We hire out palletizing cells by the season to feed mills, seed plants and cement packers.
We want a palletizing robot arm of our own for them: 1,500 a year, at a mid-market price.

1. Carry 110 kg, gripper included, out to 2.4 m from the turning axis.
2. Keep the load level within half a degree everywhere, and hold it if the power fails.
3. At 1.4 m from the turning axis, bring the tool flange anywhere from 0.2 m to 1.6 m above our floor plate.
4. Turn at least 145° to each side, at 130°/s or more. Turn the gripper at least 270° each way.
5. Return to a taught point within 0.5 mm.
6. Weigh no more than 1,050 kg ready to run. The base with its connectors must fit in 1.15 × 0.8 m.
7. Fit our floor plates: eight M24 bolts on an 800 mm circle, in pairs 7.5° either side of the diagonals, and two opposite 45 mm guide sleeves. The plates are seldom level.
8. Take grippers to ISO 9409-1-125-6-M10, and bring them air at 6 bar.
9. Work in cement dust and be hosed down: IP67.
10. Run from our control cabinet, which holds the drives: 400 V three-phase, 3.7 kW on average.
11. New operators crash robots. Overrunning a limit may spoil a cheap part that is changed on site, never the structure. A jammed arm must come free joint by joint without running the drives.
12. Stand in the yard for two years without power and still know its position.
13. The maker is a machine builder with its own foundry. It grinds no gears and builds no motors, and it assembles by hand with a crane.

## Design

**What the load does to the arm**

At full reach the load pulls with 110 · 9.81 = 1.08 kN, 2.4 m from the waist. With estimated link masses the waist bearing sees between 5.5 and 6.5 kN m at rest. Swinging loads the arm sideways too, so every pivot must resist twist as well as weight.

**Four axes and a linkage**

| Choice | Option | At the brief's limits | Result |
|---|---|---|---|
| Form | arm on a vertical slide | 1.4 m of stroke; its guides carry 1.08 · 2.4 = 2.6 kN m from the load alone, in cement dust | no |
| | jointed arm | its joints only turn, so round seals keep the dust out | yes |
| Level flange | motor at the wrist | about 16 kg more at the tip: 16 · 9.81 · 1.025 = 160 N m on the upper arm's drive. The rods' iron housing adds nearly as much, but with a motor the load tips if the power fails in motion, since its brake and the arms' stop at different times | no |
| | levelling rods | level by geometry, with or without power | yes |
| Upper arm's drive | at the elbow | 68 kg there: 68 · 9.81 · 0.945 = 630 N m on axis 2, a fifth of its reducer's rating | no |
| | at the shoulder, with crank and rod | that mass stays on the shoulder line | yes |

The lower arm is 945 mm and the upper arm 1,025 mm. The shoulder stands 260 mm out from the waist and the flange 220 mm beyond the wrist pivot. With 155° between the arms, shoulder and wrist are 1,923 mm apart, so reach is 260 + 1,923 + 220 = 2,403 mm.

**Keeping the flange level**

Two parallelograms in series join frame, triangular link and wrist. Their pins stand 300 and 305 mm from the main pivots. The front horn points 40° up, so over the upper arm's travel (20° up to 120° down) its angle to the rod runs from 20° to 160°, equally far from both dead points. The least lever is 305 · sin 20° = 104 mm.

A centred load at rest then puts 110 · 9.81 · 0.22 / 0.104 = 2.3 kN in the upper rod. Hard braking multiplies that. I take 10 kN in work and 16.8 kN at the drives' peak, both estimates.

**Drives**

| Axis | Needs | Reducer, rated | Motor × ratio | Top speed used |
|---|---|---|---|---|
| 1 waist | acceleration only | 3,136 N m | 22 · 163.8 = 3,600 N m | 145°/s |
| 2 lower arm | about 2,830 N m to hold | 3,136 N m | 22 · 185 = 4,070 N m | 110°/s |
| 3 upper arm | about 1,750 N m to hold | 3,136 N m | 4,070 N m | 120°/s |
| 4 flange | 110 kg block of 0.6 × 0.4 m: 4.8 kg m² · 20 rad/s² = 96 N m | 412 N m | 6.5 · 57 = 370 N m | 400°/s |

No balancing spring is needed, since axis 2 holds the arm within its rating. The margin is just under a tenth on estimated masses, so the links are to be weighed before release. Each shoulder brake holds 32 · 185 = 5,900 N m.

The waist turns about 1,400 kg m², rotor included. Its 7,000 N m peak gives 5.0 rad/s², or full speed in about 0.5 s. Its bearings are rated at 20,580 N m. The motor stands off the axis and drives through 30 and 138 teeth, which leaves the middle free for cables. Nine screws M16 tie each shoulder reducer to its link: 9 · 114 kN · 0.15 · 0.088 m = 13.5 kN m by friction, against a peak of 7.84.

**Crank, parallel rod and a shared bearing**

Crank and tail are 400 mm long. At 155° the rod's lever is 400 · sin 155° = 169 mm, so the drive's peak puts 7,840 / 0.169 = 46 kN in the rod. Its middle section of about 1,710 mm² then carries 27 MPa.

The crank's neck lies to one side of the rod and is bent and twisted by it. It has no clamping holes, and I still estimate 362 MPa at peak. As cast, the iron yields at 380. That is too little for a part that holds up arm and load: the usual 1.5 against yield asks for 1.5 · 362 = 543 MPa. So the crank is austempered to a yield of at least 600, which gives 600 / 362 = 1.66 and takes no room from the rod or the frame. Copper, nickel and molybdenum in its iron let the thick sections harden through.

Swinging also tilts the lower arm on its reducer, which is rated for 7.06 kN m. I estimate 8.3 kN m for the reducer alone. A roller bearing between the arm's foot and a journal on the crank shares the tilt with the other reducer, leaving about 5.3.

**Pivots without play**

Passive pivots have opposed taper roller bearings. At elbow, wrist and both ends of the parallel rod, the nut clamps cones and a ground spacer solid, so the spacer sets the preload and not the fitter. The elbow's 50 mm bearings stand 162 mm apart over their backs. At the waist's peak 160 kg · 5.0 · 2.4 m = 1.9 kN acts sideways, and 1.9 · 1.25 / 0.162 gives about 15 kN on each.

**Materials and processes at 1,500 a year**

| Pieces | Material | Process |
|---|---|---|
| Base, frame, arms, parallel rod, motor flanges, triangular link, wrist housing | ductile iron | sand cast, machined, painted |
| Crank | ductile iron | sand cast, rough machined, austempered, finished, painted |
| Levelling rods, wrist gear housing | aluminium A356 | sand cast, machined, painted |
| Shafts, pins, sleeves, spacers | 42CrMo4 | turned, ground |
| Tool flange; stop pin | 42CrMo4 | turned; blackened or painted |
| Cable sleeve | S355 | turned, ground |
| Connector box, saddles, gland plates, harness bracket, guard | stainless 304 | laser cut, bent where needed; box welded |
| Bottom plate | galvanised DX51D | laser cut |
| Motor covers, calibration plate | aluminium 5052-H32 | laser cut, countersunk |
| Bearing caps | PA6 | injection moulded |
| Dampers, grommets, liners, glands | NBR | pressed |
| Box gaskets | foam | die cut |
| Two circuit boards | FR4 | placed and soldered |

Most cast faces have 1.5° of draft, and machined faces get 3 mm of stock. Both arms are cast hollow round one long core: the lower with walls of about 14 mm at mid-length, the upper with 9 mm. Aluminium saves weight in the levelling rods and the wrist's gear housing.

Motors, reducers, bearings, seals, connectors, the ground waist pinion and the portable battery are bought.

**Nine lines through a turning waist**

Four power cables, four resolver cables and the air hose rise through an 88.9 mm bore. Below it they lie once round the base, so some 1.8 m takes ±165°, about 92° a metre. Three lines go on to the wrist. Nothing slides: clamps grip them on both sides of each joint and a free length bends between.

**Crashes, rescue and storage**

The waist's lug meets a 40 mm pin at about 167°. The pin bends and is renewed through one M12 screw. Polyurethane buffers and rubber dampers stand 1° past the ends of axes 2 and 3. The flange has no hard stop: the air line ends on the wrist, so an overrun there winds up only the gripper's own hose. Four guarded buttons release one brake each, on the cabinet's 24 V. If that failed, a pinned person would stay pinned, so each arm comes with a portable 24 V battery that plugs into the power connector in the cabinet's place, after the cabinet is switched off. Its plug feeds the brake rail alone, so only the buttons release a brake. Its 5 Ah last 5 / 4 = 1.25 hours at the rail's full 4 A, and it is kept on charge beside the cabinet. The model that follows shows neither of the two. Axes 2 and 3 drop once released, so the arm is slung or propped first.

**Assembly and service**

1. Fit cable sleeve and stop pin to the base; lower the frame with its reducer and screw it from below.
2. Join lower arm and crank on the bench and hang them between the frame's cheeks.
3. Push in the shoulder reducers from outside, then fit their motors, and the waist motor last.
4. Add upper arm, parallel rod, wrist and levelling rods.
5. Pull in the harness, close the box, fill with oil, calibrate with 8 mm gauge pins.

Each motor is held by four screws. Its brake comes off with it, so the arm is propped and the oil drained first.

**Check against the brief**

1. 110 kg at 2.4 m: reach met, 2,403 mm. The drives hold the load. Strength isn't shown yet: the crank's neck has 1.66 against yield, and the triangular link and wrist housing have 2 in fatigue, but the neck's fatigue and most other castings under the load must still be worked out. All are then to be tested.
2. Level and held: the brakes hold it. Tilt is to be tested; I estimate up to 0.13° in the usual range and 0.44° at the ends of axis 3.
3. Heights at 1.4 m: met. The flange reaches 1.79 m, and 0.2 m with the arms 58° apart.
4. Turning: met, ±165° at 145°/s and ±300°. Toward the rear the folded arm, when low, can hit the connector box, so the controller in your cabinet must bar that zone; this limit is still to be set there.
5. 0.5 mm: to be tested.
6. Mass and base: met, 950 kg and about 1.01 × 0.71 m without mating plugs.
7. Floor plate: bolts and sleeves met, with eight 28 mm holes on an 800 mm circle, 7.5° either side of the diagonals, and two opposite 45 mm bores. Eight M12 screws level the base. The shims that must then carry the M24 bolts' pull are not in the model yet; for their height I need to know how far your plates are out.
8. Gripper: met, six M10 on 125 mm with an 80 mm bore and a 10 mm pin hole. Air: met, the fittings are rated at 10 bar and the hose is ordered for the same.
9. IP67: to be tested. The shaft seals at the pivots and the cable sleeve are type A, without a dust lip; for cement they must become type AS.
10. Supply: 400 V met; the 3.7 kW average is to be tested.
11. Crashes: not met yet at the waist; the rest is to be tested. The waist pin must take about ½ · 1,400 · 2.53² = 4.5 kJ. At a yield of 650 MPa it bends at about (40³ − 13.5³) / 6 · 650 / 65 = 103 kN. At its radius of 258 mm that is 26 kN m, nearly four times the waist drive's peak. In proportion, the tilt on a shoulder reducer would rise from 5.3 to about 20 kN m, against a rating of 7.06. So the stop needs a softer pin with a longer stroke, which must still take the 4.5 kJ. Brake release: met, from the cabinet's 24 V or the portable battery.
12. Storage: 17 Ah / 0.65 mA = 3 years; the current is to be tested.
13. Maker's limits: met, with gears and motors bought and the crank austempered outside.
14. Volume and price: the processes suit 1,500 a year; the price is not costed.

In fatigue the tightest castings are the triangular link and the wrist housing. In aluminium I estimate them at nine tenths of their fatigue limit in the worst pose, and if either breaks, the load tips. So both are ductile iron, which bears at least twice as much in fatigue. The heavier housing adds up to 8% to the upper rod's load, which puts them at 0.9 · 1.08 / 2 = 0.49 of the limit, a factor of 2. The levelling rods stay aluminium and take the 8% too. The lower one is strained most, by its bow of 52 mm: at 10 kN it bears 10,000 · 52 / 22,700 + 10,000 / 2,020 = 28 MPa, about half of what the alloy stands in fatigue. The iron adds 9.5 kg at the elbow and 15 kg at the wrist: 24.5 · 9.81 · 0.945 = 227 N m on axis 2 and 15 · 9.81 · 1.025 = 151 N m on axis 3, both within the ratings. Link, housing and the crank's neck go on the test rig first.

design.py (build123d, millimetres) builds the pieces and their assembly, and ends with product, the parts list, where each made piece names the folder of its shop programs. Its other words: bodies: what moves as one, the first standing still; joins: how the copies of a body hold; joints: a tree, each at 0 in the pose drawn; after: joints that move first; loops: pins that close a linkage; couples: gears, screws, belts and cables; cables: drawn only; order: each copy with the way it comes from, and how far; show: about six seconds of the product at work; stands: false if it is held, hung or bolted down; mounted: what a wall, door or bench holds; yearly: how many are made in a year; spec: the ratings, loads, sizes and flows of such a product; drives: what moves each axis; tools: tool points with their payload; unit: two parts of one bought reducer or screw; tolerances: datums, sizes and fits that matter, by piece. Part 1 of 5:

FILE: design.py
"""Four-axis palletizing robot: 110 kg payload, 2.4 m reach.

Links are drawn lying flat: x along the link, the pivots along z, +z toward the side of the levelling rods.
"""
import math
from collections import defaultdict, namedtuple
from functools import cache
from math import acos, cos, degrees, hypot, pi, radians, sin, tan

from build123d import *


# ---------------------------------------------------------------- axes
AXIS_1, AXIS_2, AXIS_3 = 5, 31, 9
RANGE_1, RANGE_2, RANGE_3, RANGE_4 = (-165, 165), (-40, 85), (-20, 120), (-300, 300)
ARM_ANGLE = (20, 160)  # between the arms, from damper to damper; the controller keeps 5 degrees inside it
OVERRUN = 1  # degrees from the end of a range to its buffer
SHOULDER_OUT, SHOULDER_UP = 260, 742.5
LOWER_ARM, UPPER_ARM, CRANK = 945, 1025, 400
FLANGE_OUT, FLANGE_DOWN = 220, 251.5
REAR_HORN, REAR_HORN_ANGLE = 300, 152
FRONT_HORN, FRONT_HORN_ANGLE = 305, 40

# ---------------------------------------------------------------- shop sizes
DRAFT = 1.5
STOCK = 3  # left on cast faces that are machined
BEVEL = STOCK + 1  # cast round such a face, so that the cut runs out on a chamfer
PRINT = 30  # length of a core print
LEAD_IN, EDGE_BREAK, CENTRE_HOLE = 0.8, 0.2, 4
HOLE_BREAK, SHEET_BREAK = 0.4, 0.3  # on the mouths of holes and the edges of sheet that a hand meets
PRESS, SLIP = 0.05, 0.04  # on and off a shaft's diameter
PITCH = {3: 0.5, 4: 0.7, 5: 0.8, 6: 1, 8: 1.25, 10: 1.5, 12: 1.75, 16: 2, 24: 3}
CLEARANCE = {3: 3.4, 4: 4.5, 5: 5.5, 6: 6.6, 8: 9, 10: 11, 12: 13.5, 16: 17.5, 24: 28}
CAP_HEAD = {3: (5.5, 2.5), 4: (7, 3), 5: (8.5, 4), 6: (10, 5), 8: (13, 6), 10: (16, 8), 12: (18, 10), 16: (24, 14)}  # ISO 4762: head, key
HEX_HEAD = {12: (18, 7.5), 24: (36, 15)}  # ISO 4017: across flats, height
COUNTERSINK = 11.2  # ISO 10642 M5
TOOLING_HOLE = 6.8  # clamps a casting to the machine's table
DOWEL, LONG_DOWEL, SMALL_DOWEL = (10, 30), (10, 50), (6, 20)  # diamond pins: each clocks a joint that a pilot centres
DOWEL_PRESS = 0.03  # on the shank, so that a pin can't turn
GAUGE = 8  # with an axis at zero, a gauge pin of this size passes from one of its links into the other

# ---------------------------------------------------------------- base
SKIRT_Z, DRUM_R, DRUM_TOP, DRUM_WALL = 12, 338, 170, 15
NECK_R, NECK_TOP, GAUGE_BLOCK_TOP = 200, 241, 254
WAIST_SEAT, WAIST_SEAT_UNDER = 235, 205
ROOF_UNDER = (153, 161)  # at the drum and at the neck: the roof thickens toward the gear seat, from which it is fed
GAUGE_BLOCK_X = -272
GAUGE_POCKET, GAUGE_POCKET_TOP = (62, 38), 228  # the calibration block is cored out from below
FOOT_X, FOOT_Y, FOOT_TOP, FOOT_PAD = (170, 373), (175, 355), 44, 66
RIB_BLEND, FOOT_BLEND, LID_LUG_Y = 6, 5, 86
ANCHOR_R, ANCHOR_ANGLES, ANCHOR_SEAT, ANCHOR_WASHER = 400, (37.5, 52.5), 42, 4
ANCHOR_LONG = 80
GUIDE_SLEEVE = (45, 15)  # H7 bores under two opposite anchors, for the guide sleeves of the mounting plate
JACK_SCREWS = [(293, 306), (337, 299)]
STOP_PADS, STOP_PAD_STEP, STOP_PAD_TOP = (30, 150), 15, 190
TUNNEL_X, TUNNEL_HALF, TUNNEL_TOP, TUNNEL_WINDOW = -388, 202, 172, (320, 104, 20)
WEEP_HOLE, WEEP_R = 10, 305  # the bottom plate lets out what runs down the harness
STOP_PIN_R, STOP_PIN_D, STOP_PIN_LONG, STOP_PIN_SEAT, STOP_PIN_SUNK, STOP_PIN_BOSS = 258, 40, 147, 243, 72, 148  # a crumple pin: it bends to take a crash, and is then renewed
WAIST_OIL_WAY, WAIST_DRAIN_ANGLE, WAIST_DRAIN_LONG = (100, 35), -40, 144  # from under the gear to the drain coupling
SLEEVE_D, SLEEVE_SPIGOT, SLEEVE_BORE, SLEEVE_TOP = 100, 97, 88.9, 428

# ---------------------------------------------------------------- connector box
SHEET, BEND_R, WASHER, BONDED_SEAL = 1.9, 2.5, 1.6, (6.7, 11, 1)
GASKET, GASKET_GAP, SPACER_D = 6, 4, 10  # spacers in the holes of the two foam gaskets stop them at a third of squeeze
RIM, RIM_SIDE, RIM_END, RIM_EDGE = 4.76, 26, 8, 12  # the frame under the lid: thick, how far it stands in from the sides and the ends, from its edge to its screws
BOX_REAR, BOX_CORNER, BOX_HALF, BOX_FLOOR, BOX_TOP = -608, -472, 255, 6, 181
LID_REAR, LID_FRONT, LID_LIP, LID_PITCH = -634, -368, 17, 120
SMB_AT, SMB_SIZE = (-520, 130), (100, 140)  # serial measurement board
BRAKE_BOARD_AT, BRAKE_BOARD_SIZE = (-510, -150), (60, 90)
BOARD, BOARD_EDGE, STANDOFF = 1.6, 5, 10

# ---------------------------------------------------------------- harness
Lane = namedtuple("Lane", "d x y")  # a line's diameter and its place in the bundle
LANES = {1: [Lane(13, -24, 16), Lane(8, -7, 8)], 2: [Lane(13, -6, 30), Lane(8, 10, 31)], 3: [Lane(13, -16, -26), Lane(8, 2, -30)], 4: [Lane(10, 25, 5), Lane(8, 25, 18)]}  # power, resolver
HOSE = Lane(16, 25, -12)
ARM_LANES = {LANES[4][0]: 4, LANES[4][1]: 13.2, HOSE: -9.2}  # side by side in the arms
PORT_LANES = {LANES[4][0]: (5.5, 7.5), LANES[4][1]: (-6.5, 7), HOSE: (0, -7.5)}  # bunched where they pass a wall
PORT_D, PORT_SUNK, PORT_BORE, PORT_SQUEEZE, PORT_SCREWS, PORT_PLATE = 50, 10, 40, 1.5, 70, (86, 58)  # the gland at each of these places
COIL_R, COIL_Z, COIL_ANGLES, COIL_TURN, COIL_END = 235, 48, range(210, 500, 48), 94, (-105, 80)  # the loose turn in the base, the bend that leads in from it, and x, z where it rises
GROMMET_D, GROMMET_Z, GRIP = 89, 92, 1  # rubber round a line is drawn GRIP tighter than the line

# ---------------------------------------------------------------- frame
TABLE_R, TABLE_UNDER, DECK_R, DECK_TOP, FLOOR_TOP, STOP_LUG_UNDER = 237, 322, 191, 420, 444, 298
CHEEK_IN, CHEEK_OUT, CHEEK_FACE = 155, 204, 207
CHEEK_OUTLINE = [(-213, -324, 0), (134, -324, 22), (243, 164, 44), (-90, 176, 200)]  # from the shoulder: x, z, corner radius
HORN_OUTLINE = [(-292, 196, 46), (-335, 112, 46), (-213, 10, 90)]
FAR_CHEEK_REAR = -172
FAR_FEET, FAR_FEET_FACE = [(-135, -228), (115, -195), (148, 143)], 247  # tooling feet on the far cheek
CHEEK_WINDOW, CHEEK_WINDOW_AT = (166, 62), (-5, -255)
FAR_WINDOW, FAR_WINDOW_AT = (76, 46), (36, -260)
BUTTRESS, BUTTRESS_THICK = [(-156, -70), (-120, -178), (-66, -324), (-156, -324)], 28  # inside the far cheek's rear edge: across, up
FRONT_WALL = [(100, -304, 0), (134, -304, 0), (166, -164, 6), (132, -164, 6)]  # ties the cheeks together and carries the buffers
PIER, PIER_FACE = [(100, -304, 0), (137, -304, 0), (181, -108, 6), (140, -94, 6), (103, -137, 0)], 121
LIFTING_PAD = [(-232, 158, 6), (-100, 158, 6), (-96, 179, 6), (-232, 193, 6)]
BRACKET_HOLES_AT = (26, 145, 240)  # for the user's brackets, up the near cheek's front edge; screws shut the upper two
BRACKET_HOLES_OUT, BRACKET_PAD, BRACKET_PAD_HIGH = 22, (119, 24), 1  # from the cheek's inner face; the milled pad under those two screws
STOP_BACKS, STOP_THREAD = [(24.5, 29), (24, 24)], 13  # the threads for the finger's dampers are drilled, tapped and gauged from behind, through a wider hole
FILLER_BLOCK, FILLER_BLOCK_AT, FILLER_BLOCK_TOP, FILLER_Z = (108, 44), (-160, 66), 452, 424  # behind the waist motor; it takes the coupling through which the gear is filled
LIFTING_EYE, LIFTING_EYE_AT = 38, (190, 126)
WAIST_MOTOR_ANGLE, WAIST_MOTOR_SEAT = 114, 455
MODULE, PINION_TEETH, CENTRE_TEETH, BACKLASH = 2, 30, 138, 0.1
PINION_LONG, PINION_FACE, PINION_HUB = 73, 22, 44
BUFFER_D, BUFFER_HIGH, BUFFER_STUD = 80, 50, (12, 18)
FORWARD_BUFFER_AT, BACK_BUFFER_AT = (160, -121, -44), (102, -180, -72)  # the first on the lower arm's front, the second from the shoulder
FINGER_Z, FINGER_STOP_AT, FINGER_STOP_R, FINGER_STOP_ANGLE = (112, 150), (-155, 158), 194, -60.5  # the crank's finger and its two dampers
BRACKET_SPAN, BRACKET_Z, FILLER_R, FILLER_ANGLE = 164, 438, 128, 172  # harness bracket and oil level plug on the deck

# ---------------------------------------------------------------- lower arm: x, front, back, far side, near side
LOWER_ROWS = [(-98, -46, 46, -104, 44), (-66, -78, 76, -105, 45), (0, -104, 98, -106, 45), (80, -114, 78, -106, 45), (150, -120, 48, -106, 60), (235, -123, 35, -106, 102),
              (330, -124, 28, -107, 109), (480, -121, 23, -110, 110), (630, -107, 27, -119, 119), (780, -82, 41, -133, 133), (880, -66, 55, -138, 138), (945, -61, 61, -138, 138)]
LOWER_ROOM = [(-84, -36, 36, -70, 31), (-56, -66, 64, -71, 31), (0, -89, 83, -72, 31), (80, -100, 63, -72, 31), (150, -106, 33, -82, 44), (235, -109, 21, -92, 87),
              (330, -110, 14, -93, 95), (480, -107, 9, -96, 96), (600, -95, 12, -103, 103), (690, -70, 17, -110, 110), (785, -34, 27, -116, 116)]
LOWER_CORNER = 24
LOWER_WINDOW, LOWER_WINDOW_AT, LOWER_WINDOW_LEAN = (214, 80), (563, -50), 5
EAR_R, EAR_IN, EAR_OUT = 68, 96, 142
OUTPUT_FACE, WEB_FACE, HUB_R, CRANK_HUB_R, CRANK_HUB_IN = 115, 112, 124, 112, 72
BRIDGE_AT, BRIDGE_TOP, SADDLE_SPAN, SADDLE_WIDE, SADDLE_HIGH = (545, -51), 62, 60, 28, 23
BRIDGE_THICK = 12  # thinner than the walls that it joins, so that it freezes before them
FOOT_MOUTH, FOOT_SADDLE_X, FOOT_LINES_Z, FOOT_RIM, BULKHEAD = 58, 74, -11, -32, (98, 112)  # the foot is open between hub and cross bearing, so that the harness bends about the axis
DAMPER_AT, DAMPER_SIZE, DAMPER_SIDE, DAMPER_SCREWS = (362, 44), (90, 36, 38), 46, 56  # the pair that the crank meets when the arms fold
PAD_POCKETS, PAD_POCKET_TOP = [(DAMPER_AT[0], 0, 76, 116), (498, 27, 38, 46)], 28  # the two high pads on the back are cored out from within: x, z, long, wide
TAIL_DAMPER_AT = (569, 30)  # the one that the upper arm's tail meets when they stretch
DAMPER_SHOULDER = 10  # of its screws, ISO 7379 8 x 10

# ---------------------------------------------------------------- upper arm: x, underside, top, half width
UPPER_ROWS = [(-400, -12, 44, 50), (-300, 2, 70, 55), (-200, 6, 116, 62), (-110, 12, 170, 70), (-30, 18, 194, 74), (100, 23, 193, 76), (250, 19, 183, 76),
              (500, -5, 151, 72), (700, -22, 118, 65), (850, -37, 91, 57), (950, -45, 66, 53), (1025, -45, 45, 50)]
UPPER_WALL = 9
UPPER_WINDOWS = [(120, 107, 196, 50, -2, 72), (634, 55, 132, 46, -8, 63), (887, 19, 128, 46, -9, 51)]  # x, y, length, height, lean, half width at the rim
UPPER_HOLES, UPPER_HOLE_SUNK = [(262, 122), (259, 82), (733, 65), (729, 27)], 5  # for the user's brackets; countersunk, so that the curved skin keeps no sharp edge
SHELF_ROWS = [(-240, 58, 72, 56), (-60, 47, 63, 90), (70, 40, 56, 90), (246, 30, 44, 54)]
GUSSET_ROWS = [(-80, 10, 52, 70), (0, -30, 50, 86), (72, -2, 46, 84), (236, 25, 38, 50)]
ELBOW_HUB_R, ELBOW_HUB, TIP_HUB = 62, 92, 55
UPPER_DRAINS = [(-122, 60, 60), (940, -12, 44)]  # x, y, across: they hold the core and let wash water out

# ---------------------------------------------------------------- rods and triangular link
EYE_R, LOWER_EYE_R, EYE_HALF, EYE_GAP = 47, 52, 29, 3
FORK_R, FORK_IN, FORK_SEAT, FORK_OUT = 50, 32, 52, 60
ROD_KNEE, ROD_BOW, ROD_DEPTH, ROD_HALF, ROD_CLAMP = 205, 52, 60, 21, 80
UPPER_ROD_DEPTH, PARALLEL_ROD_DEPTH = 46, 56
LINK_HUB_R, LINK_HUB, NIPPLE_PAD = 53, (146, 217), 6
LINK_MID, LINK_HALF, LINK_WEB_HALF, LINK_BAR = 178, 22, 16, 36
FRONT_PIN_FACE = 144

# ---------------------------------------------------------------- wrist housing: x, y from the wrist pivot, corner radius
WRIST_OUTLINE = [(-34, -40, 0), (100, -134, 14), (292, -134, 0), (292, -110, 0), (240, -80, 50), (250, 70, 200), (268, 180, 0), (186, 205, 0), (130, 14, 40), (70, 14, 40), (30, 42, 0)]
WRIST_PANEL = [(28, -58, 8), (108, -114, 10), (236, -114, 10), (219, -50, 90), (236, 130, 8), (160, 70, 10), (138, -8, 44), (58, -8, 8)]
WRIST_FAR_OUTLINE = [(-34, -40, 0), (100, -134, 14), (270, -134, 0), (270, -108, 0), (150, -40, 80), (36, 38, 0)]
WRIST_WALL, WRIST_EAR_R, WRIST_EAR_IN, WRIST_SEAT, WRIST_EAR_OUT = (76, 100), 54, 59, 90, 102
WRIST_DECK_R, WRIST_DECK = 104, (-135, -107)
HORN_FACE, PANEL_SUNK, WRIST_EDGE, PANEL_EDGE = 193, 6, 6, 4
HORN_ROOT_IN, HORN_KNEES, HORN_KNEE_R = 69, (104, 146), 20  # the rod twists the horn, so its inner face lies close to the motor and leans out only just under the rod
WRIST_PADS = 111  # for the clamps of cables and hose

# ---------------------------------------------------------------- pivots
Bearing = namedtuple("Bearing", "name bore outer wide cup abutment grams")  # abutment: the bore of the shoulder behind the outer ring, which clears the cage
ROD_BEARING = Bearing("32006", 30, 55, 17, 13, 48.5, 170)
LINK_BEARING = Bearing("32008", 40, 68, 19, 14.5, 61, 270)
ELBOW_BEARING = Bearing("32010", 50, 80, 20, 15.5, 73, 370)
LockNut = namedtuple("LockNut", "name d pitch outer wide grams")
KM6, KM8, KM9 = LockNut("KM6", 30, 1.5, 45, 7, 43), LockNut("KM8", 40, 1.5, 58, 9, 85), LockNut("KM9", 45, 1.5, 65, 10, 120)
SEAL_SEAT, CONE_SUNK = 40, 10  # seals run on 40; a cone's back lies 10 under the eye's face
CAGE_ROOM = 15  # a shoulder is bored so far behind its cup, or right through
SLEEVE_PLAY = 0.02  # a sleeve that is pressed into its ear closes on the shaft by more than its play
PIVOT_SPACER = (30.2, 36)  # between two cones: bore, across
PIN_SHANK, PIN_SUNK, PIN_WEB, PIN_COLLAR, PIN_WASHER = 32, 24, 10, 52, (10.5, 28, 4)  # the washer is DIN 6340
JOURNAL_D, JOURNAL_HEAD, JOURNAL_NUT_SEAT, ELBOW_CONE, COVER_BORE = 60, 68, 128, 81, 84
LINK_CONES = (157, 199)
CUP_FIT = 0.06  # a cup's seat is so much under its size
CAP_WALL, CAP_SKIRT, CAP_BARB, CAP_GROOVE = 3, 7, 0.6, (3.2, 6.2)
SEALS = {"Pivot": (40, 55, 7), "Elbow": (60, 80, 8), "Link": (50, 68, 8), "Sleeve": (100, 120, 12), "Crank": (70, 100, 10)}

# The lower arm's foot rides on a journal of the crank, so that both shoulder reducers share its tilt; the rollers are free along the axis
CROSS_BEARING, CROSS_RACE = Bearing("NU211", 55, 100, 21, 21, 90, 660), 66
CROSS_Z, CROSS_LUG, CROSS_LUG_R, CROSS_WEB = 31, (20, 68), 68, [(-24, -60, 4), (46, -100, 10), (132, -92, 10), (132, 30, 10), (62, 66, 20), (4, 64, 4)]
CROSS_FIT, JOURNAL_TIP, END_CAP = 0.02, 6.5, 8  # m6 under the inner ring
BORE_CLIP, JOURNAL_CLIP, CLIP_PLAY = (87, 103.5, 3), (52, 64, 2), 0.15  # circlips as fitted: bore, across, thick; the grooves are DIN 472 and DIN 471

# ---------------------------------------------------------------- drives
Motor = namedtuple("Motor", "side flange long spigot circle screw shaft reach key bearing stator rotor stack shield brake seal")
MAIN_MOTOR = Motor(178, 63, 280, 130, 200, 12, 24, 48, (8, 7, 25), (35, 72, 17), 152, 98, (42, 140), 158, (140, 50), 52)
WRIST_MOTOR = Motor(130, 12, 166, 110, 145, 8, 14, 51, (5, 5, 25), (20, 42, 12), 110, 70, (30, 72), 84, (96, 28), 35)
MOTOR_SPIGOT, MOTOR_COLLAR, MOTOR_LID, MOTOR_RIM = 5, 12, 4.76, 23
SOCKET_SIDE, SOCKET_BACK, SOCKETS = 21, 20, (23, 17)  # M23 for power and M17 for the resolver, so that they can't be swapped
Reducer = namedtuple("Reducer", "body inner carrier case flange flange_z circle screws screw crank pinion")
SHOULDER_GEAR = Reducer(284, 256, 220, (10, 105), 325, (68, 93), 304, 16, 12, 62, 44)
WAIST_GEAR = Reducer(396, 372, 336, (8, 115), 466, (60, 87), 432, 24, 12, 115, 144)
WRIST_GEAR = Reducer(160, 146, 126, (7, 62), 190, (24, 44), 175, 16, 8, 36, 26)
GEAR_FACE, SPIGOT_PLAY, MESH_PLAY, LIP_SQUEEZE, LIP_WIDE = 11, 0.2, 0.03, 1.2, 7  # MESH_PLAY: at the spigots that centre a motor on its gear
END_WASHER = {8: (8.4, 30, 5), 5: (5.3, 20, 4)}  # holds a pinion on its shaft: bore, across, thick
OUTPUT_R, OUTPUT_SPREAD, OUTPUT_PILOT, PILOT_HIGH = 88, 18, 120, 5
WAIST_OUTPUT_R, WAIST_OUTPUT_SCREWS = 140, 12
SHOULDER_RATIO, WAIST_RATIO, WRIST_RATIO = 185, 35.6, 57
RING_R, RING_THICK, BOSS_R, BOSS_HIGH, OIL_ROOM = 168, 22, 125, 62, (228, 33)  # the shoulder's motor flange
PLUG_R, PLUG_ANGLE, DRAIN_Z = 106, 82, 43
ADAPTER_R, ADAPTER_HIGH, ADAPTER_BOSS, ADAPTER_TOP, ADAPTER_ROOM = 98, 43, 160, 73, (130, 37)  # the wrist's gear housing
TOOL_FLANGE_D, TOOL_CIRCLE, TOOL_BORE, TOOL_PIN, TOOL_THICK = 160, 125, 80, 10, 29.5  # ISO 9409-1-125-6-M10
TOOL_SCREW_R, TOOL_PILOT, TOOL_SCREW_SUNK, TOOL_DOWEL_R = 52, 50, 13, 48


# ================================================================ features
Seat = namedtuple("Seat", "at d depth cored lead", defaults=[LEAD_IN])  # a milled round: z of `at` points out of the metal; without depth, a faced boss
Groove = namedtuple("Groove", "at d depth wide")  # depth: from the face at `at` to the groove's far flank
Drilling = namedtuple("Drilling", "at d depth tap tap_depth pitch flat lead", defaults=(0, 0, 0, False, 0))
Step = namedtuple("Step", "d end pitch ground", defaults=(0, False))  # one diameter of a shaft
FLIP = Rot(180, 0, 0)
SIDES = (Location(), FLIP)  # a link's near and far side
UPRIGHT = Rot(90, 0, 0)  # stands a flat link up
LOW = (Align.CENTER, Align.CENTER, Align.MIN)


def polar(r, angle):
    return r * cos(radians(angle)), r * sin(radians(angle))


def around(r, angles, z=0):
    return [Pos(*polar(r, a), z) for a in angles]


def evenly(count, first=0):
    return [first + 360 * k / count for k in range(count)]


def disc(d, z0, z1):
    return Solid.make_cylinder(d / 2, z1 - z0, Plane.XY.offset(z0))


def block(x0, x1, y0, y1, z0, z1):
    return Solid.make_box(x1 - x0, y1 - y0, z1 - z0, Plane(origin=(x0, y0, z0)))


def outline(corners):
    """A face through corners (x, y) or (x, y, radius)."""
    clockwise = sum(a[0] * b[1] - a[1] * b[0] for a, b in zip(corners, [*corners[1:], corners[0]])) < 0
    with BuildSketch() as sketch:
        Polygon(*[c[:2] for c in (corners[::-1] if clockwise else corners)], align=None)
        for x, y, r in [c for c in corners if c[2:] and c[2]]:
            fillet(sketch.vertices().sort_by_distance((x, y, 0))[0], r)
    return sketch.face()


def mirrored(half):
    return [*half, *[(c[0], -c[1], *c[2:]) for c in half[::-1]]]


def turned(profile):
    """A solid of revolution about z through (r, z) or (r, z, radius)."""
    return Solid.revolve(Plane.XZ * outline(profile), 360, Axis.Z)


def ring(bore, outer, z0, z1):
    return turned([(bore / 2, z0), (outer / 2, z0), (outer / 2, z1), (bore / 2, z1)])


def oblong(long, wide, corner=None):
    with BuildSketch() as sketch:
        RectangleRounded(long, wide, corner) if corner else SlotOverall(long, wide)
    return sketch.face()


def tapered(face, z0, z1, edge=0, draft=DRAFT):
    """The face at z0 drawn to z1 with draft, the far edge rounded."""
    with BuildPart() as part:
        extrude(face, abs(z1 - z0), taper=draft)
        if edge:
            fillet(part.faces().sort_by(Axis.Z)[-1].edges(), edge)
    return Pos(0, 0, z0) * (part.solid() if z1 > z0 else part.solid().mirror(Plane.XY))


def drafted(face, z0, z1, parting=0, edge=0):
    """A body with draft both ways from its parting."""
    return tapered(face, parting, z0, edge).fuse(tapered(face, parting, z1, edge))


def milled_pad(face, z0, z1):
    """A pad as it is cast, with stock and a bevel on the top that is milled to z1."""
    with BuildPart() as pad:
        add(tapered(face, z0, z1 + STOCK))
        chamfer(pad.faces().sort_by(Axis.Z)[-1].edges(), BEVEL)
    return pad.solid()


def boss(r, z0, z1, parting=0, edge=0, milled=()):
    """A round boss, or a round core, with draft both ways from its parting. The ends that are `milled` (-1, 1) have a bevel."""
    def radius(z):
        return r - tan(radians(DRAFT)) * abs(z - parting)

    low, high = [[(radius(z - way * BEVEL), z - way * BEVEL), (radius(z) - BEVEL, z)] if way in milled else [(radius(z), z, edge)] for z, way in ((z0, -1), (z1, 1))]
    middle = [(r, parting)] if z0 < parting < z1 else []
    return turned([(0, z0), *low[::-1], *middle, *high, (0, z1)])


def box_section(x, y0, y1, z0, z1, corner):
    """A rounded box across x, with draft from z = 0."""
    low, high = -z0 * tan(radians(DRAFT)), z1 * tan(radians(DRAFT))
    corners = [(y0, 0), (y0 + low, z0, corner), (y1 - low, z0, corner), (y1, 0), (y1 - high, z1, corner), (y0 + high, z1, corner)]
    return (Plane.YZ.offset(x) * outline(corners)).outer_wire()


def oval_section(x, y0, y1, half):
    points = [Vector(x, (y0 + y1) / 2 + (y1 - y0) / 2 * cos(radians(a)), half * sin(radians(a))) for a in evenly(16)]
    return Wire([Edge.make_spline(points, periodic=True, parameters=list(range(17)))])


def faired(rows, count):
    """Rows at even steps, on curves that pass through the given ones and never overshoot them."""
    steps = [hypot(b[0] - a[0], max(abs(v - u) for u, v in zip(a[1:], b[1:]))) for a, b in zip(rows, rows[1:])]
    rates = [[(v - u) / h for u, v in zip(a, b)] for a, b, h in zip(rows, rows[1:], steps)]
    slopes = [rates[0], *([2 * p * q / (p + q) if p * q > 0 else 0 for p, q in zip(a, b)] for a, b in zip(rates, rates[1:])), rates[-1]]
    out = []
    for i in range(count):
        s, k = i * sum(steps) / (count - 1), 0
        while k < len(steps) - 1 and s > steps[k]:
            s, k = s - steps[k], k + 1
        t, h = s / steps[k], steps[k]
        out.append([(1 + 2 * t) * (1 - t) ** 2 * a + t * (1 - t) ** 2 * h * p + t * t * (3 - 2 * t) * b + t * t * (t - 1) * h * q
                    for a, b, p, q in zip(rows[k], rows[k + 1], slopes[k], slopes[k + 1])])
    return out


def stacked(rows, corner):
    """A ruled body through rounded rectangles (z, x0, x1, y0, y1)."""
    return Solid.make_loft([(Pos((x0 + x1) / 2, (y0 + y1) / 2, z) * oblong(x1 - x0, y1 - y0, corner)).outer_wire() for z, x0, x1, y0, y1 in rows], ruled=True)


def tapped(at, size, depth, pitch=None):
    pitch = pitch or PITCH[size]
    return Drilling(at, round(size - pitch + 0.01, 1), depth + 3 * pitch, size, depth, pitch)


def dowel_hole(at, dowel=DOWEL, between=0):
    """Reamed H7, for half of what the dowel is longer than the flange `between`."""
    return Drilling(at, dowel[0], (dowel[1] - between) / 2 + 1.5)


def seat_cutter(seat):
    r, over = seat.d / 2, STOCK + 1
    if not seat.depth:
        return seat.at * disc(seat.d, 0, 40)
    return seat.at * turned([(0, -seat.depth), (r, -seat.depth), (r, -seat.lead), (r + seat.lead, 0), (r + seat.lead, over), (0, over)])


def drill_cutter(hole):
    r, wide = hole.d / 2, (hole.tap or hole.d) / 2
    thread_end = [(r, -hole.tap_depth), (wide, -hole.tap_depth)] if hole.tap else []
    mouth = [(wide, -hole.lead), (wide + hole.lead, 0)] if hole.lead else []
    return hole.at * turned([(0, -hole.depth - (0 if hole.flat else 0.6 * r)), (r, -hole.depth), *thread_end, *mouth, (wide + hole.lead, 4), (0, 4)])


def countersink(hole):
    """The mouth of a tapped hole that runs out on a curved skin."""
    return hole.at * Solid.make_loft([Wire.make_circle(hole.tap / 2 + hole.lead + z, Plane.XY.offset(z)) for z in (-hole.lead - 1, -hole.lead / 2, 0)])


def cut(*bodies):
    """Takes the bodies off the piece that is being built, one after the other."""
    for body in bodies:
        add(body, mode=Mode.SUBTRACT)


def mill(seats):
    cut(*map(seat_cutter, seats))


def undercut(grooves):
    cut(*[groove.at * disc(groove.d, -groove.depth, groove.wide - groove.depth) for groove in grooves])


def drill(holes):
    add([drill_cutter(hole) for hole in holes], mode=Mode.SUBTRACT)


def shaft_profile(start, steps, stock=0):
    """(r, z) along a stepped shaft; every free edge has its lead-in. `stock` is left on the seats until they are ground."""
    points = []
    for before, step, after in zip([Step(0, start), *steps], steps, [*steps[1:], Step(0, 0)]):
        r, lead = step.d / 2 + stock * step.ground, max(LEAD_IN, 0.7 * step.pitch) + stock * step.ground
        points += [(r - lead, before.end), (r, before.end + lead)] if step.d - before.d > 4 else [(r, before.end)]
        points += [(r, step.end - lead), (r - lead, step.end)] if step.d - after.d > 4 else [(r, step.end)]
    return points


def shaft(start, steps):
    return turned([(0, start), *shaft_profile(start, steps), (0, steps[-1].end)])


def gear_face(teeth):
    """An involute spur gear, 20 degrees, with a tooth on +x."""
    pitch_r, pressure = MODULE * teeth / 2, radians(20)
    base, root, tip = pitch_r * cos(pressure), pitch_r - 1.25 * MODULE, pitch_r + MODULE
    foot = max(base, root)
    radii = [foot, (2 * foot + tip) / 3, tip]
    half = [degrees((pi * MODULE / 2 - BACKLASH) / (2 * pitch_r) + tan(pressure) - pressure - tan(acos(base / r)) + acos(base / r)) for r in radii]
    edges = []
    for a in evenly(teeth):
        for way in (-1, 1):
            edges.append(Edge.make_three_point_arc(*[polar(r, a + way * h) for r, h in zip(radii, half)]))
            if foot > root:
                edges.append(Edge.make_line(polar(root, a + way * half[0]), polar(foot, a + way * half[0])))
        edges.append(Edge.make_line(polar(tip, a - half[2]), polar(tip, a + half[2])))
        edges.append(Edge.make_line(polar(root, a + half[0]), polar(root, a + 360 / teeth - half[0])))
    return Face(Wire(edges))


def bent(path, thick=SHEET):
    """The section of a sheet that is bent along a centre line."""
    with BuildSketch() as section:
        with BuildLine():
            FilletPolyline(*path, radius=BEND_R + thick / 2)
        trace(line_width=thick)
    return section.sketch


# ================================================================ places that several pieces share
SHOULDER = UPRIGHT * Pos(SHOULDER_OUT, SHOULDER_UP)  # in the frame
CHEEKS = (SHOULDER, SHOULDER * Rot(0, 180, 0))  # z points outward
REAR_PIN, FRONT_PIN = Pos(*polar(REAR_HORN, REAR_HORN_ANGLE)), Pos(*polar(FRONT_HORN, FRONT_HORN_ANGLE))
WAIST_MOTOR = Pos(*polar(MODULE * (PINION_TEETH + CENTRE_TEETH) / 2, WAIST_MOTOR_ANGLE), WAIST_MOTOR_SEAT) * Rot(0, 0, 180)
BRACKET_FEET, WAIST_FILLER = around(BRACKET_SPAN / 2, evenly(2), BRACKET_Z), Pos(*polar(FILLER_R, FILLER_ANGLE), DECK_TOP + 2)
WRIST_AXIS = Pos(FLANGE_OUT, 0) * Rot(-90, 0, 0)  # in the wrist housing; z points up
QUARTERS = [(1, 1), (1, -1), (-1, 1), (-1, -1)]
ANCHORS = [Pos(i * x, j * y) for i, j in QUARTERS for x, y in [polar(ANCHOR_R, a) for a in ANCHOR_ANGLES]]
JACKS = [Pos(i * x, j * y) for i, j in QUARTERS for x, y in JACK_SCREWS]
OUTPUT_ANGLES = [a + k * OUTPUT_SPREAD for a in evenly(3, 60) for k in (-1, 0, 1)]
WAIST_OUTPUT = around(WAIST_OUTPUT_R, evenly(WAIST_OUTPUT_SCREWS, 15))
WAIST_DOWEL, TABLE_DOWEL, OUTPUT_DOWEL, CASE_DOWEL = Pos(-WAIST_OUTPUT_R, 0), Rot(0, 0, 90) * Pos(WAIST_GEAR.circle / 2, 0), Pos(OUTPUT_R, 0), Pos(SHOULDER_GEAR.circle / 2, 0)
DECK_DOWEL, TOOL_DOWEL = Pos(WRIST_GEAR.circle / 2 + 2, 0), Pos(TOOL_DOWEL_R, 0)
CASE_KEEPERS = around(SHOULDER_GEAR.circle / 2, evenly(4, 45), SHOULDER_GEAR.flange_z[1] - 9)  # sunk screws hold a shoulder reducer while its motor flange is off
WAIST_DRAIN = Pos(*WAIST_OIL_WAY, (WAIST_SEAT + WAIST_SEAT_UNDER) / 2) * Rot(0, 0, WAIST_DRAIN_ANGLE) * Pos(WAIST_DRAIN_LONG, 0)
OUTWARD = Rot(0, 90, 0)  # turns z onto x
BOTTOM_SCREWS = around(DRUM_R - DRUM_WALL / 2, (0, 72, 108, 252, 288)) + [Pos(TUNNEL_X + DRUM_WALL / 2, y) for y in (-130, 130)]
WEEP_HOLES = [Location(), *around(WEEP_R, evenly(4, 45))]
LID_SCREWS = [*[Pos(LID_REAR + RIM_EDGE, LID_PITCH * k) for k in range(-2, 3)], *[Pos(LID_FRONT - RIM_EDGE, LID_PITCH * (k + 0.5)) for k in range(-2, 2)],
              *[Pos(BOX_CORNER - RIM_EDGE, LID_PITCH * k) for k in (-2, 2)]]
TUNNEL_FACE = Pos(TUNNEL_X, 0, GROMMET_Z) * Rot(0, -90, 0)  # x points up
TUNNEL_SCREWS = [*[Pos(j * 54, i * (TUNNEL_HALF - 20)) for i, j in QUARTERS], Pos(65, -120)]
*BOX_SCREWS, EARTH_SCREW = [TUNNEL_FACE * at * Pos(0, 0, GASKET_GAP) for at in TUNNEL_SCREWS]


def case_screws(gear, z=0):
    return around(gear.circle / 2, evenly(gear.screws, 180 / gear.screws), z)


def motor_screws(motor, z=0):
    return around(motor.circle / 2, evenly(4, 45), z)


# Buffers and dampers on the frame, from the shoulder: each stands square on the face that meets it, just past the end of the range
ARM_FORWARD, ARM_BACK = Rot(0, 0, 90 - RANGE_2[1] - OVERRUN), Rot(0, 0, 90 - RANGE_2[0] + OVERRUN)
CRANK_ENDS = (Rot(0, 0, 180 - RANGE_3[1] - OVERRUN), Rot(0, 0, 180 - RANGE_3[0] + OVERRUN))
FORWARD_SEAT, BACK_SEAT = ARM_FORWARD * Pos(*FORWARD_BUFFER_AT) * Pos(0, -BUFFER_HIGH), Pos(*BACK_BUFFER_AT)
BUFFERS = [FORWARD_SEAT * Rot(-90, 0, 0), BACK_SEAT * Rot(0, -90, 0)]
FINGER_SEATS = [Pos(0, 0, CHEEK_IN - 3 - DAMPER_SIZE[1] / 2) * at for at in (Pos(*FINGER_STOP_AT), Rot(0, 0, FINGER_STOP_ANGLE) * Pos(FINGER_STOP_R, DAMPER_SIZE[2]))]
FINGER_DAMPERS = [at * UPRIGHT for at in FINGER_SEATS]
DAMPERS = [Pos(*at) * Rot(way * DRAFT, 0, 0) * Pos(0, 0, way * DAMPER_SIDE) * Rot(-90, 0, 0) for at, way in ((DAMPER_AT, 1), (DAMPER_AT, -1), (TAIL_DAMPER_AT, -1))]  # on the lower arm
DAMPER_HOLES = [Pos(way * DAMPER_SCREWS / 2, 0) for way in (1, -1)]
GAUGE_AT = {1: Pos(-STOP_PIN_R, 0), 2: Pos(-106, -173), 3: Pos(8, -204)}  # on the frame; those of axes 2 and 3 from the shoulder

# The lines to the wrist are clamped on both sides of every joint
BRIDGE = Pos(*BRIDGE_AT, BRIDGE_TOP) * Rot(0, 0, 90 + LOWER_WINDOW_LEAN)
FOOT_SADDLE = Pos(FOOT_SADDLE_X, 0, FOOT_LINES_Z - SADDLE_HIGH / 2) * Rot(0, 0, 90)
SADDLE_HOLES = [Pos(way * SADDLE_SPAN / 2, 0) for way in (1, -1)]
FAR = Rot(0, 180, 0)  # turns z to the far side, and leaves y
LOWER_PORT, ELBOW_PORT, TIP_PORT = Pos(735, -15, -138) * FAR, Pos(-40, 112, -84) * FAR, Pos(781, 38, -72) * FAR * Rot(0, 0, 90)
PORT_HOLES = [Pos(way * PORT_SCREWS / 2, 0) for way in (1, -1)]
WRIST_SADDLE = Pos(84, -58, -WRIST_PADS) * Rot(0, 0, 65) * FLIP
HOSE_CLIP, AIR_OUTLET = [Pos(*at) * Rot(0, 0, 90) * FLIP for at in ((115, -96, -WRIST_PADS), (162, -116, -WRIST_WALL[1]))]  # the hose comes in level, from behind


def port_boss(at, high):
    return at * milled_pad(oblong(PORT_PLATE[0] + 8, PORT_PLATE[1] + 8), -high, 0)


def port_core(at):
    return at * disc(PORT_BORE - 2 * STOCK, -40, PRINT)


def port_seats(at):
    cored = PORT_BORE - 2 * STOCK
    return [Seat(at, PORT_PLATE[0] + 12, 0, cored), Seat(at, PORT_D, PORT_SUNK, cored), Seat(at * Pos(0, 0, -PORT_SUNK), PORT_BORE, 20, cored)]


def port_holes(at):
    return [tapped(at * hole, 6, 12) for hole in PORT_HOLES]


def cored_for(bearing):
    return bearing.abutment - 2 * STOCK


def shoulder_seats(at, half, bearing):
    """The bore of a shoulder that reaches `half` to each side."""
    sides, depth = (SIDES, CAGE_ROOM) if half > CAGE_ROOM else (SIDES[:1], 2 * half + 1)
    return [Seat(at * side * Pos(0, 0, half), bearing.abutment, depth, cored_for(bearing), EDGE_BREAK) for side in sides]


def bearing_seats(at, outer_r, half, bearing=ROD_BEARING, sunk=CONE_SUNK):
    """An eye for two tapered roller bearings, their cups against a shoulder in the middle."""
    cups = [Seat(at * side * Pos(0, 0, half), d, depth, cored_for(bearing)) for side in SIDES for d, depth in ((2 * outer_r + 4, 0), (bearing.outer - CUP_FIT, sunk + bearing.wide))]
    return cups + shoulder_seats(at, half - sunk - bearing.wide, bearing)


def cap_groove(face, bore):
    """Takes the barb of a cap."""
    return Groove(face, bore + 3 * CAP_BARB, CAP_GROOVE[1], CAP_GROOVE[1] - CAP_GROOVE[0])


def eye_core(at, half, bearing=ROD_BEARING):
    swell = (half - CONE_SUNK - bearing.wide) * tan(radians(DRAFT))
    return at * boss(cored_for(bearing) / 2 + swell, -half - PRINT, half + PRINT)


def fork_seats(at, outer_r=FORK_R, face=FORK_OUT, seat=FORK_SEAT, inner=FORK_IN):
    """Both ears of a fork: the face, the recess for head or nut, and the shaft's bore."""
    cored = SEAL_SEAT - 2 * STOCK
    return [Seat(at * side * Pos(0, 0, z), d, depth, cored) for side in SIDES
            for z, d, depth in ((face, 2 * outer_r + 4, 0), (face, ROD_BEARING.outer, face - seat), (seat, SEAL_SEAT, seat - inner + 1))]


def fork_core(at, face=FORK_OUT):
    return at * boss(SEAL_SEAT / 2 - STOCK, -face - PRINT, face + PRINT)


def pin_seats(at, outer_r):
    return [Seat(at, 2 * outer_r + 4, 0, 0), Seat(at, PIN_SHANK, PIN_SUNK, 0)]


def pin_screw(at):
    """Where the washer of the screw that draws a rod pin into its boss bears."""
    return at * FLIP * Pos(0, 0, PIN_SUNK + PIN_WEB)


def pin_holes(at, thick, recess=PIN_WASHER[1] + 2):
    back = at * FLIP * Pos(0, 0, thick)
    return [Drilling(back, CLEARANCE[10], thick - PIN_SUNK + 2), Drilling(back, recess, thick - PIN_SUNK - PIN_WEB, flat=True, lead=HOLE_BREAK)]


# ================================================================ base
def behind_tunnel(stock=0):
    return block(TUNNEL_X - 40, TUNNEL_X - stock, -300, 300, 0, 300)


@cache
def base_skin():
    (x0, x1), (y0, y1) = FOOT_X, FOOT_Y
    side_rib = stacked([(SKIRT_Z, -13, 13, 250, y1 + 2), (32, -12.5, 12.5, 251, y1 + 1), (152, -9, 9, 254, 338), (164, -8, 8, 255, 300)], 6)
    front_rib = stacked([(SKIRT_Z, 240, x1 + 2, -13, 13), (56, 241, x1 + 1, -12, 12), (150, 244, 314, -9, 9), (168, 245, 284, -8, 8)], 6)
    ribs = [Pos(x0 + 12, 0) * side_rib, Pos(-x0 - 12, 0) * side_rib, Pos(0, y0 + 12) * front_rib]
    feet = [tapered(Pos(way * (x0 + x1 + 4) / 2, (y0 + y1 + 4) / 2) * oblong(x1 - x0 - 4, y1 - y0 - 4, 18), SKIRT_Z, FOOT_TOP, 6, 3) for way in (1, -1)]
    with BuildPart() as skin:
        add(turned([(0, SKIRT_Z), (DRUM_R, SKIRT_Z), (DRUM_R - 5, DRUM_TOP, 12), (NECK_R + 2, DRUM_TOP + 18, 22), (NECK_R, NECK_TOP, 3), (0, NECK_TOP)]))
        for features, blend in ((ribs, RIB_BLEND), (feet, FOOT_BLEND)):
            for feature in features:
                add(feature)
                fillet(skin.edges(Select.NEW).filter_by_position(Axis.Z, SKIRT_Z + 1, DRUM_TOP), blend)
        for angle in range(STOP_PADS[0], STOP_PADS[1] + 1, STOP_PAD_STEP):
            add(Rot(0, 0, angle) * tapered(Pos(256, 0) * oblong(102, 42, 6), DRUM_TOP - 5, STOP_PAD_TOP, 3, 5))
        split(bisect_by=Plane.ZX)
        mirror(about=Plane.XZ)
        add(tapered(Pos(TUNNEL_X + 80, 0) * oblong(200, 2 * TUNNEL_HALF + 6, 8), SKIRT_Z, TUNNEL_TOP, 6))  # cable tunnel
        cut(behind_tunnel(STOCK))
        add([tapered(Pos(LID_FRONT + 12, way * LID_LUG_Y) * oblong(16, 44, 5), TUNNEL_TOP - 2, BOX_TOP, 3, 3) for way in (1, -1)])  # lugs that guard the lid's edge
        add(tapered(Pos(-262, 0) * oblong(124, 190, 8), DRUM_TOP - 5, STOP_PAD_TOP + 4, draft=5))
        add(tapered(Pos(GAUGE_BLOCK_X, 0) * oblong(106, 80, 8), DRUM_TOP, GAUGE_BLOCK_TOP, 4, 3))  # calibration block
        add(stacked([(SKIRT_Z, 178, 351, -72, 72), (205, 181, 342, -50, 50), (NECK_TOP - 2, 182, 300, -40, 40)], 20))  # boss of the stop pin, carried down to the skirt
        add(Pos(STOP_PIN_R, 0) * boss(33, NECK_TOP - 10, STOP_PIN_SEAT + STOCK, NECK_TOP - 10, milled=[1]))
        add(WAIST_DRAIN * tapered(Pos(-29, 0) * oblong(60, 38, 4), -44, 17, 3))
        add([at * boss(FOOT_PAD / 2, -STOCK, SKIRT_Z, SKIRT_Z, milled=[-1]) for at in ANCHORS])
    return skin.part


@cache
def base_room():
    """The hollow under the base."""
    r, under = DRUM_R - DRUM_WALL, WAIST_SEAT_UNDER - STOCK
    with BuildPart() as room:
        add(turned([(0, -PRINT), (r - 1, -PRINT), (r, SKIRT_Z), (r - 5, ROOF_UNDER[0], 14), (NECK_R - 20, ROOF_UNDER[1], 20), (NECK_R - 24, under, 8), (0, under)]))
        add(drafted(Pos(TUNNEL_X + DRUM_WALL + 100, 0) * oblong(200, 2 * (TUNNEL_HALF - DRUM_WALL) + 6, 30), -20, DRUM_TOP - 18, SKIRT_Z, 10))
        add(tapered(Pos(GAUGE_BLOCK_X, 0) * oblong(*GAUGE_POCKET, 12), ROOF_UNDER[0] - 3, GAUGE_POCKET_TOP, 6))
        cut(Pos(STOP_PIN_R, 0) * boss(44, STOP_PIN_BOSS, DRUM_TOP + 10, DRUM_TOP + 10, 6))
    return room.part


def base_cores():
    window = Plane.YZ.offset(TUNNEL_X - STOCK - 1) * Pos(0, GROMMET_Z) * oblong(*TUNNEL_WINDOW)
    socket = Pos(STOP_PIN_R, 0, STOP_PIN_SEAT) * boss(STOP_PIN_D / 2 - STOCK, STOCK - STOP_PIN_SUNK, PRINT)
    return [Solid.extrude(window, (DRUM_WALL + STOCK + 12, 0, 0)), socket, boss(SLEEVE_SPIGOT / 2 - STOCK, WAIST_SEAT_UNDER - STOCK - 1, NECK_TOP + PRINT, WAIST_SEAT_UNDER - STOCK - 1)]


BASE_SEATS = [Seat(Pos(0, 0, NECK_TOP), WAIST_GEAR.carrier, NECK_TOP - WAIST_SEAT, 88), Seat(Pos(0, 0, WAIST_SEAT), SLEEVE_SPIGOT, 34, 88),
              Seat(Pos(STOP_PIN_R, 0, STOP_PIN_SEAT), 70, 0, 0), Seat(Pos(STOP_PIN_R, 0, STOP_PIN_SEAT), STOP_PIN_D, STOP_PIN_SUNK, 0),
              Seat(Pos(0, 0, WAIST_SEAT_UNDER) * FLIP, 316, 0, 88), *[Seat(at * FLIP, FOOT_PAD + 4, 0, 0) for at in ANCHORS], *[Seat(at * FLIP, *GUIDE_SLEEVE, 0) for at in ANCHORS[::6]]]
JACK_HOLES = [tapped(at * Pos(0, 0, FOOT_TOP), 12, 36) for at in JACKS]

BASE_HOLES = [*[Drilling(at * FLIP, CLEARANCE[24], FOOT_TOP + 1, lead=HOLE_BREAK) for at in ANCHORS],
              *[Drilling(at * Pos(0, 0, FOOT_TOP), 46, FOOT_TOP - ANCHOR_SEAT, flat=True) for at in ANCHORS],
              *[Drilling(at * Pos(0, 0, WAIST_SEAT), CLEARANCE[16], 34) for at in WAIST_OUTPUT],
              tapped(Pos(STOP_PIN_R, 0, STOP_PIN_SEAT - STOP_PIN_SUNK), 12, 28),
              *[tapped(at * Pos(0, 0, SKIRT_Z) * FLIP, 6, 13) for at in BOTTOM_SCREWS],
              *[tapped(TUNNEL_FACE * at, 6, 12) for at in TUNNEL_SCREWS],
              tapped(WAIST_DRAIN * OUTWARD, 16, 15, 1.5)._replace(depth=WAIST_DRAIN_LONG), Drilling(Pos(*WAIST_OIL_WAY, WAIST_SEAT), 12, 16)]
BASE_REAMED = [dowel_hole(WAIST_DOWEL * Pos(0, 0, WAIST_SEAT)), Drilling(GAUGE_AT[1] * Pos(0, 0, GAUGE_BLOCK_TOP), GAUGE, 20)]


@cache
def make_base():
    with BuildPart() as base:
        add(base_skin())
        cut(base_room(), *base_cores())
        mill(BASE_SEATS)
        cut(behind_tunnel())  # the face for the box's gasket
        drill(JACK_HOLES + BASE_HOLES + BASE_REAMED)
    return base.part


# ================================================================ frame
FRONT_EDGE = SHOULDER * Plane(CHEEK_OUTLINE[1][:2], Vector(CHEEK_OUTLINE[2][:2]) - Vector(CHEEK_OUTLINE[1][:2]), (0, 0, 1)).location * Pos(0, 0, CHEEK_IN)
EDGE_HOLE = FRONT_EDGE * Pos(BRACKET_HOLES_AT[0], 0) * Rot(87, 0, 0) * Pos(0, BRACKET_HOLES_OUT)
*EDGE_SEATS, EDGE_PAD = [FRONT_EDGE * Pos(x, -BRACKET_PAD_HIGH, BRACKET_HOLES_OUT) * UPRIGHT for x in (*BRACKET_HOLES_AT[1:], sum(BRACKET_HOLES_AT[1:]) / 2)]


@cache
def frame_skin():
    near = outline(CHEEK_OUTLINE + HORN_OUTLINE)
    far = outline([(FAR_CHEEK_REAR, -324, 0), *CHEEK_OUTLINE[1:3], (FAR_CHEEK_REAR, 178, 150)])
    under, motor, seat = TABLE_UNDER - STOCK, WAIST_MOTOR.position, BUFFER_D / 2 + 3
    with BuildPart() as skin:
        add(turned([(0, under), (TABLE_R - BEVEL, under), (TABLE_R, under + BEVEL), (TABLE_R - 1, 366, 8), (DECK_R + 3, 384, 10), (DECK_R, DECK_TOP, 6), (0, DECK_TOP)]))
        add(stacked([(336, 50, 200, -100, 100), (DECK_TOP + 2, 49, 383, -198, 198)], 24))  # chin
        add(tapered(Pos(236, 0) * oblong(316, 2 * CHEEK_IN + 40, 12), DECK_TOP - 4, FLOOR_TOP, 6, 3))
        add(SHOULDER * tapered(near, CHEEK_IN, CHEEK_OUT, 9, 3))
        add(SHOULDER * tapered(far, -CHEEK_IN, -CHEEK_OUT, 9, 3))
        for cheek in CHEEKS:
            add(cheek * boss(RING_R + 20, CHEEK_IN - 2, CHEEK_FACE + STOCK, CHEEK_IN - 2, 5, milled=[1]))
        add(SHOULDER * REAR_PIN * boss(40, CHEEK_IN - 2, CHEEK_FACE + STOCK, CHEEK_IN - 2, milled=[1]))
        add(EDGE_PAD * milled_pad(oblong(*BRACKET_PAD), -BEVEL, 0))
        add(SHOULDER * tapered(outline(LIFTING_PAD), CHEEK_IN + 20, FINGER_Z[0] + 3, 2, 0))
        add(stacked([(STOP_LUG_UNDER, -275, -242, -36, 36), (322, -276, -241, -37, 37), (328, -276, -225, -38, 38), (362, -240, -212, -60, 60)], 4))  # lug that meets the stop pin
        add(boss(66, DECK_TOP - 4, SLEEVE_TOP - 4 + STOCK, DECK_TOP - 4, milled=[1]))
        add([at * boss(12, DECK_TOP - 4 - at.position.Z, STOCK, DECK_TOP - 4 - at.position.Z, milled=[1] * (at is WAIST_FILLER)) for at in (*BRACKET_FEET, WAIST_FILLER)])
        add(milled_pad(Pos(motor.X, motor.Y) * oblong(186, 186, 24), 392, WAIST_MOTOR_SEAT))
        add(Pos(motor.X, motor.Y) * boss(60, 345, 400, 400))
        add(tapered(Pos(*FILLER_BLOCK_AT) * oblong(*FILLER_BLOCK, 8), 362, FILLER_BLOCK_TOP, 3))
        add(tapered(Pos(32, -168) * oblong(52, 30, 4), DECK_TOP - 12, DECK_TOP + 12, 2))  # step at the near cheek's heel
        add(SHOULDER * tapered(outline(FRONT_WALL), -CHEEK_IN - 1, CHEEK_IN + 1, draft=0))
        add(SHOULDER * tapered(outline(PIER), -CHEEK_IN - 1, -PIER_FACE, draft=0))
        add(SHOULDER * Pos(FAR_CHEEK_REAR + 1, 0) * Rot(0, -90, 0) * tapered(outline(BUTTRESS), -BUTTRESS_THICK, 0, draft=0))
        add(SHOULDER * FORWARD_SEAT * tapered(outline([(-seat, 0), (seat, 0, 3), (seat, -18, 6), (-seat + 8, -86), (-seat, -86)]), -CHEEK_IN - 1 - FORWARD_BUFFER_AT[2], seat, draft=0))
        add(SHOULDER * BACK_SEAT * tapered(outline([(0, seat, 3), (18, seat, 3), (22, 17), (38, 17), (16, -110), (0, -110)]), -seat - 10, seat, draft=0))
        add(SHOULDER * FINGER_SEATS[1] * tapered(outline([(-46, 0, 3), (46, 0), (60, -40), (92, -40), (66, 6, 12), (36, 24, 12), (-46, 24, 3)]), -38, 22, draft=0))
        add([SHOULDER * Pos(*at) * boss(14, -FAR_FEET_FACE, 10 - CHEEK_OUT, 10 - CHEEK_OUT, 2) for at in FAR_FEET])
        cut(SHOULDER * block(-400, 300, RING_R + 19, 250, -250, 250))  # flats to stand on while the turntable is milled
    return skin.part


def frame_cores():
    motor, r = WAIST_MOTOR.position, WAIST_GEAR.body / 2
    gear_room = turned([(0, 290), (r - STOCK, 290), (r - STOCK, 354), (163, 354), (163, 371), (146, 371), (146, 398, 4), (53, 398), (53, 440), (0, 440)])
    through = [Solid.extrude(Pos(*at, way * (CHEEK_IN - 15)) * oblong(*size), (0, 0, way * 80)) for way, at, size in ((1, CHEEK_WINDOW_AT, CHEEK_WINDOW), (-1, FAR_WINDOW_AT, FAR_WINDOW))]
    through += [Pos(*LIFTING_EYE_AT) * disc(LIFTING_EYE, -220, 220), FINGER_SEATS[1] * tapered(outline([(-40, 0), (52, 0, 3), (52, -60), (40, -110), (-40, -110)]), -27, 21, draft=0)]  # the last: room for the finger
    basin = stacked([(388, 176, 262, -126, 126), (DECK_TOP + 2, 170, 336, -142, 142), (FLOOR_TOP + 2, 168, 358, -144, 144)], 20)
    basin = basin.cut(*[at * Pos(10, 0) * tapered(oblong(48, 28), -34, 6) for at in FLOOR_CLAMPS[2:]])
    cable_way = tapered(Pos(168, 0) * oblong(94, 292, 6), FLOOR_TOP + 1, DECK_TOP + 1)
    bracket_room = tapered(Pos(105, -42) * oblong(60, 208, 6), FLOOR_TOP + 1, DECK_TOP + 1).cut(BRACKET_FEET[0] * boss(12.5, -20, STOCK, -20))
    pinion_room = Pos(motor.X, motor.Y) * disc(76, 353, WAIST_MOTOR_SEAT + 10)  # open to the gear room, so that the pinion's screw runs free
    return [gear_room, basin, cable_way, bracket_room, pinion_room, *[SHOULDER * core for core in through]]


FRAME_PIN = SHOULDER * REAR_PIN * Pos(0, 0, CHEEK_FACE)
CASE_SEAT, CASE_FLANGE = OUTPUT_FACE + SHOULDER_GEAR.flange_z[0], SHOULDER_GEAR.flange_z[1] - SHOULDER_GEAR.flange_z[0]
CHEEK_CORED = SHOULDER_GEAR.body - 2 * STOCK
FRAME_SEATS = [Seat(Pos(0, 0, TABLE_UNDER) * FLIP, 2 * TABLE_R + 4, 0, WAIST_GEAR.body - 2 * STOCK),
               Seat(Pos(0, 0, TABLE_UNDER) * FLIP, WAIST_GEAR.body, 31, WAIST_GEAR.body - 2 * STOCK),
               Seat(Pos(0, 0, WAIST_MOTOR_SEAT), 134, WAIST_MOTOR_SEAT - SLEEVE_TOP + 4, 106), Seat(Pos(0, 0, SLEEVE_TOP - 4), 120, 13, 106),
               Seat(WAIST_MOTOR, 248, 0, 76), Seat(WAIST_MOTOR, MAIN_MOTOR.spigot, MOTOR_SPIGOT + 1, 76), *[Seat(at, 28, 0, 0) for at in (*BRACKET_FEET, WAIST_FILLER)],
               *[Seat(cheek * Pos(0, 0, z), d, depth, CHEEK_CORED) for cheek in CHEEKS
                 for z, d, depth in ((CHEEK_FACE, 2 * RING_R + 44, 0), (CHEEK_FACE, SHOULDER_GEAR.flange + 2, CHEEK_FACE - CASE_SEAT), (CASE_SEAT, SHOULDER_GEAR.body, 31))],
               *pin_seats(FRAME_PIN, 40)]
CHEEK_CLAMPS = [(-128, -196), (-120, -282), (88, -286)]  # they clamp it to the machine's table
FLOOR_CLAMPS = [Pos(x, y, z) for x, z in ((240, 388), (346, FLOOR_TOP)) for y in (-112, 112)]  # likewise
STOP_HOLES = [(SHOULDER * damper * at * FLIP * Pos(0, 0, back), back) for damper, backs in zip(FINGER_DAMPERS, STOP_BACKS) for at, back in zip(DAMPER_HOLES, backs)]
FILLER_COUPLING, FILLER_WAY = Pos(FILLER_BLOCK_AT[0] - FILLER_BLOCK[0] / 2 + 1, FILLER_BLOCK_AT[1] - 4, FILLER_Z) * Rot(0, -90, 0), 94
FRAME_HOLES = [*[tapped(SHOULDER * Pos(x, y) * side * Pos(0, 0, CHEEK_OUT), 8, 16)._replace(depth=54, lead=HOLE_BREAK) for x, y in CHEEK_CLAMPS for side in SIDES],
               *[Drilling(at, TOOLING_HOLE, 52, lead=HOLE_BREAK) for at in FLOOR_CLAMPS],
               *[tapped(at * FLIP, 12, 22) for at in case_screws(WAIST_GEAR, TABLE_UNDER)],
               *[tapped(WAIST_MOTOR * at, 12, 21) for at in motor_screws(MAIN_MOTOR)],
               *[tapped(cheek * at, 12, 34) for cheek in CHEEKS for at in case_screws(SHOULDER_GEAR, CASE_SEAT)],
               *[tapped(cheek * Pos(at.position.X, at.position.Y, CASE_SEAT), 8, 16) for cheek in CHEEKS for at in CASE_KEEPERS],
               *pin_holes(FRAME_PIN, CHEEK_FACE - CHEEK_IN + 2), *[tapped(SHOULDER * at, BUFFER_STUD[0], BUFFER_STUD[1] + 3) for at in BUFFERS],
               *[Drilling(at, CLEARANCE[6], back - STOP_THREAD, lead=LEAD_IN) for at, back in STOP_HOLES], *[tapped(at, 6, back + 2) for at, back in STOP_HOLES],
               *[tapped(at, 8, 14)._replace(lead=HOLE_BREAK) for at in (EDGE_HOLE, *EDGE_SEATS)],
               *[tapped(at, 6, 12) for at in BRACKET_FEET], tapped(WAIST_FILLER, 12, 29, 1.5),
               tapped(FILLER_COUPLING, 16, 15, 1.5)._replace(depth=FILLER_WAY + 5), Drilling(FILLER_COUPLING * Pos(-26, 0, -FILLER_WAY) * Rot(0, -90, 0), 8, 24)]
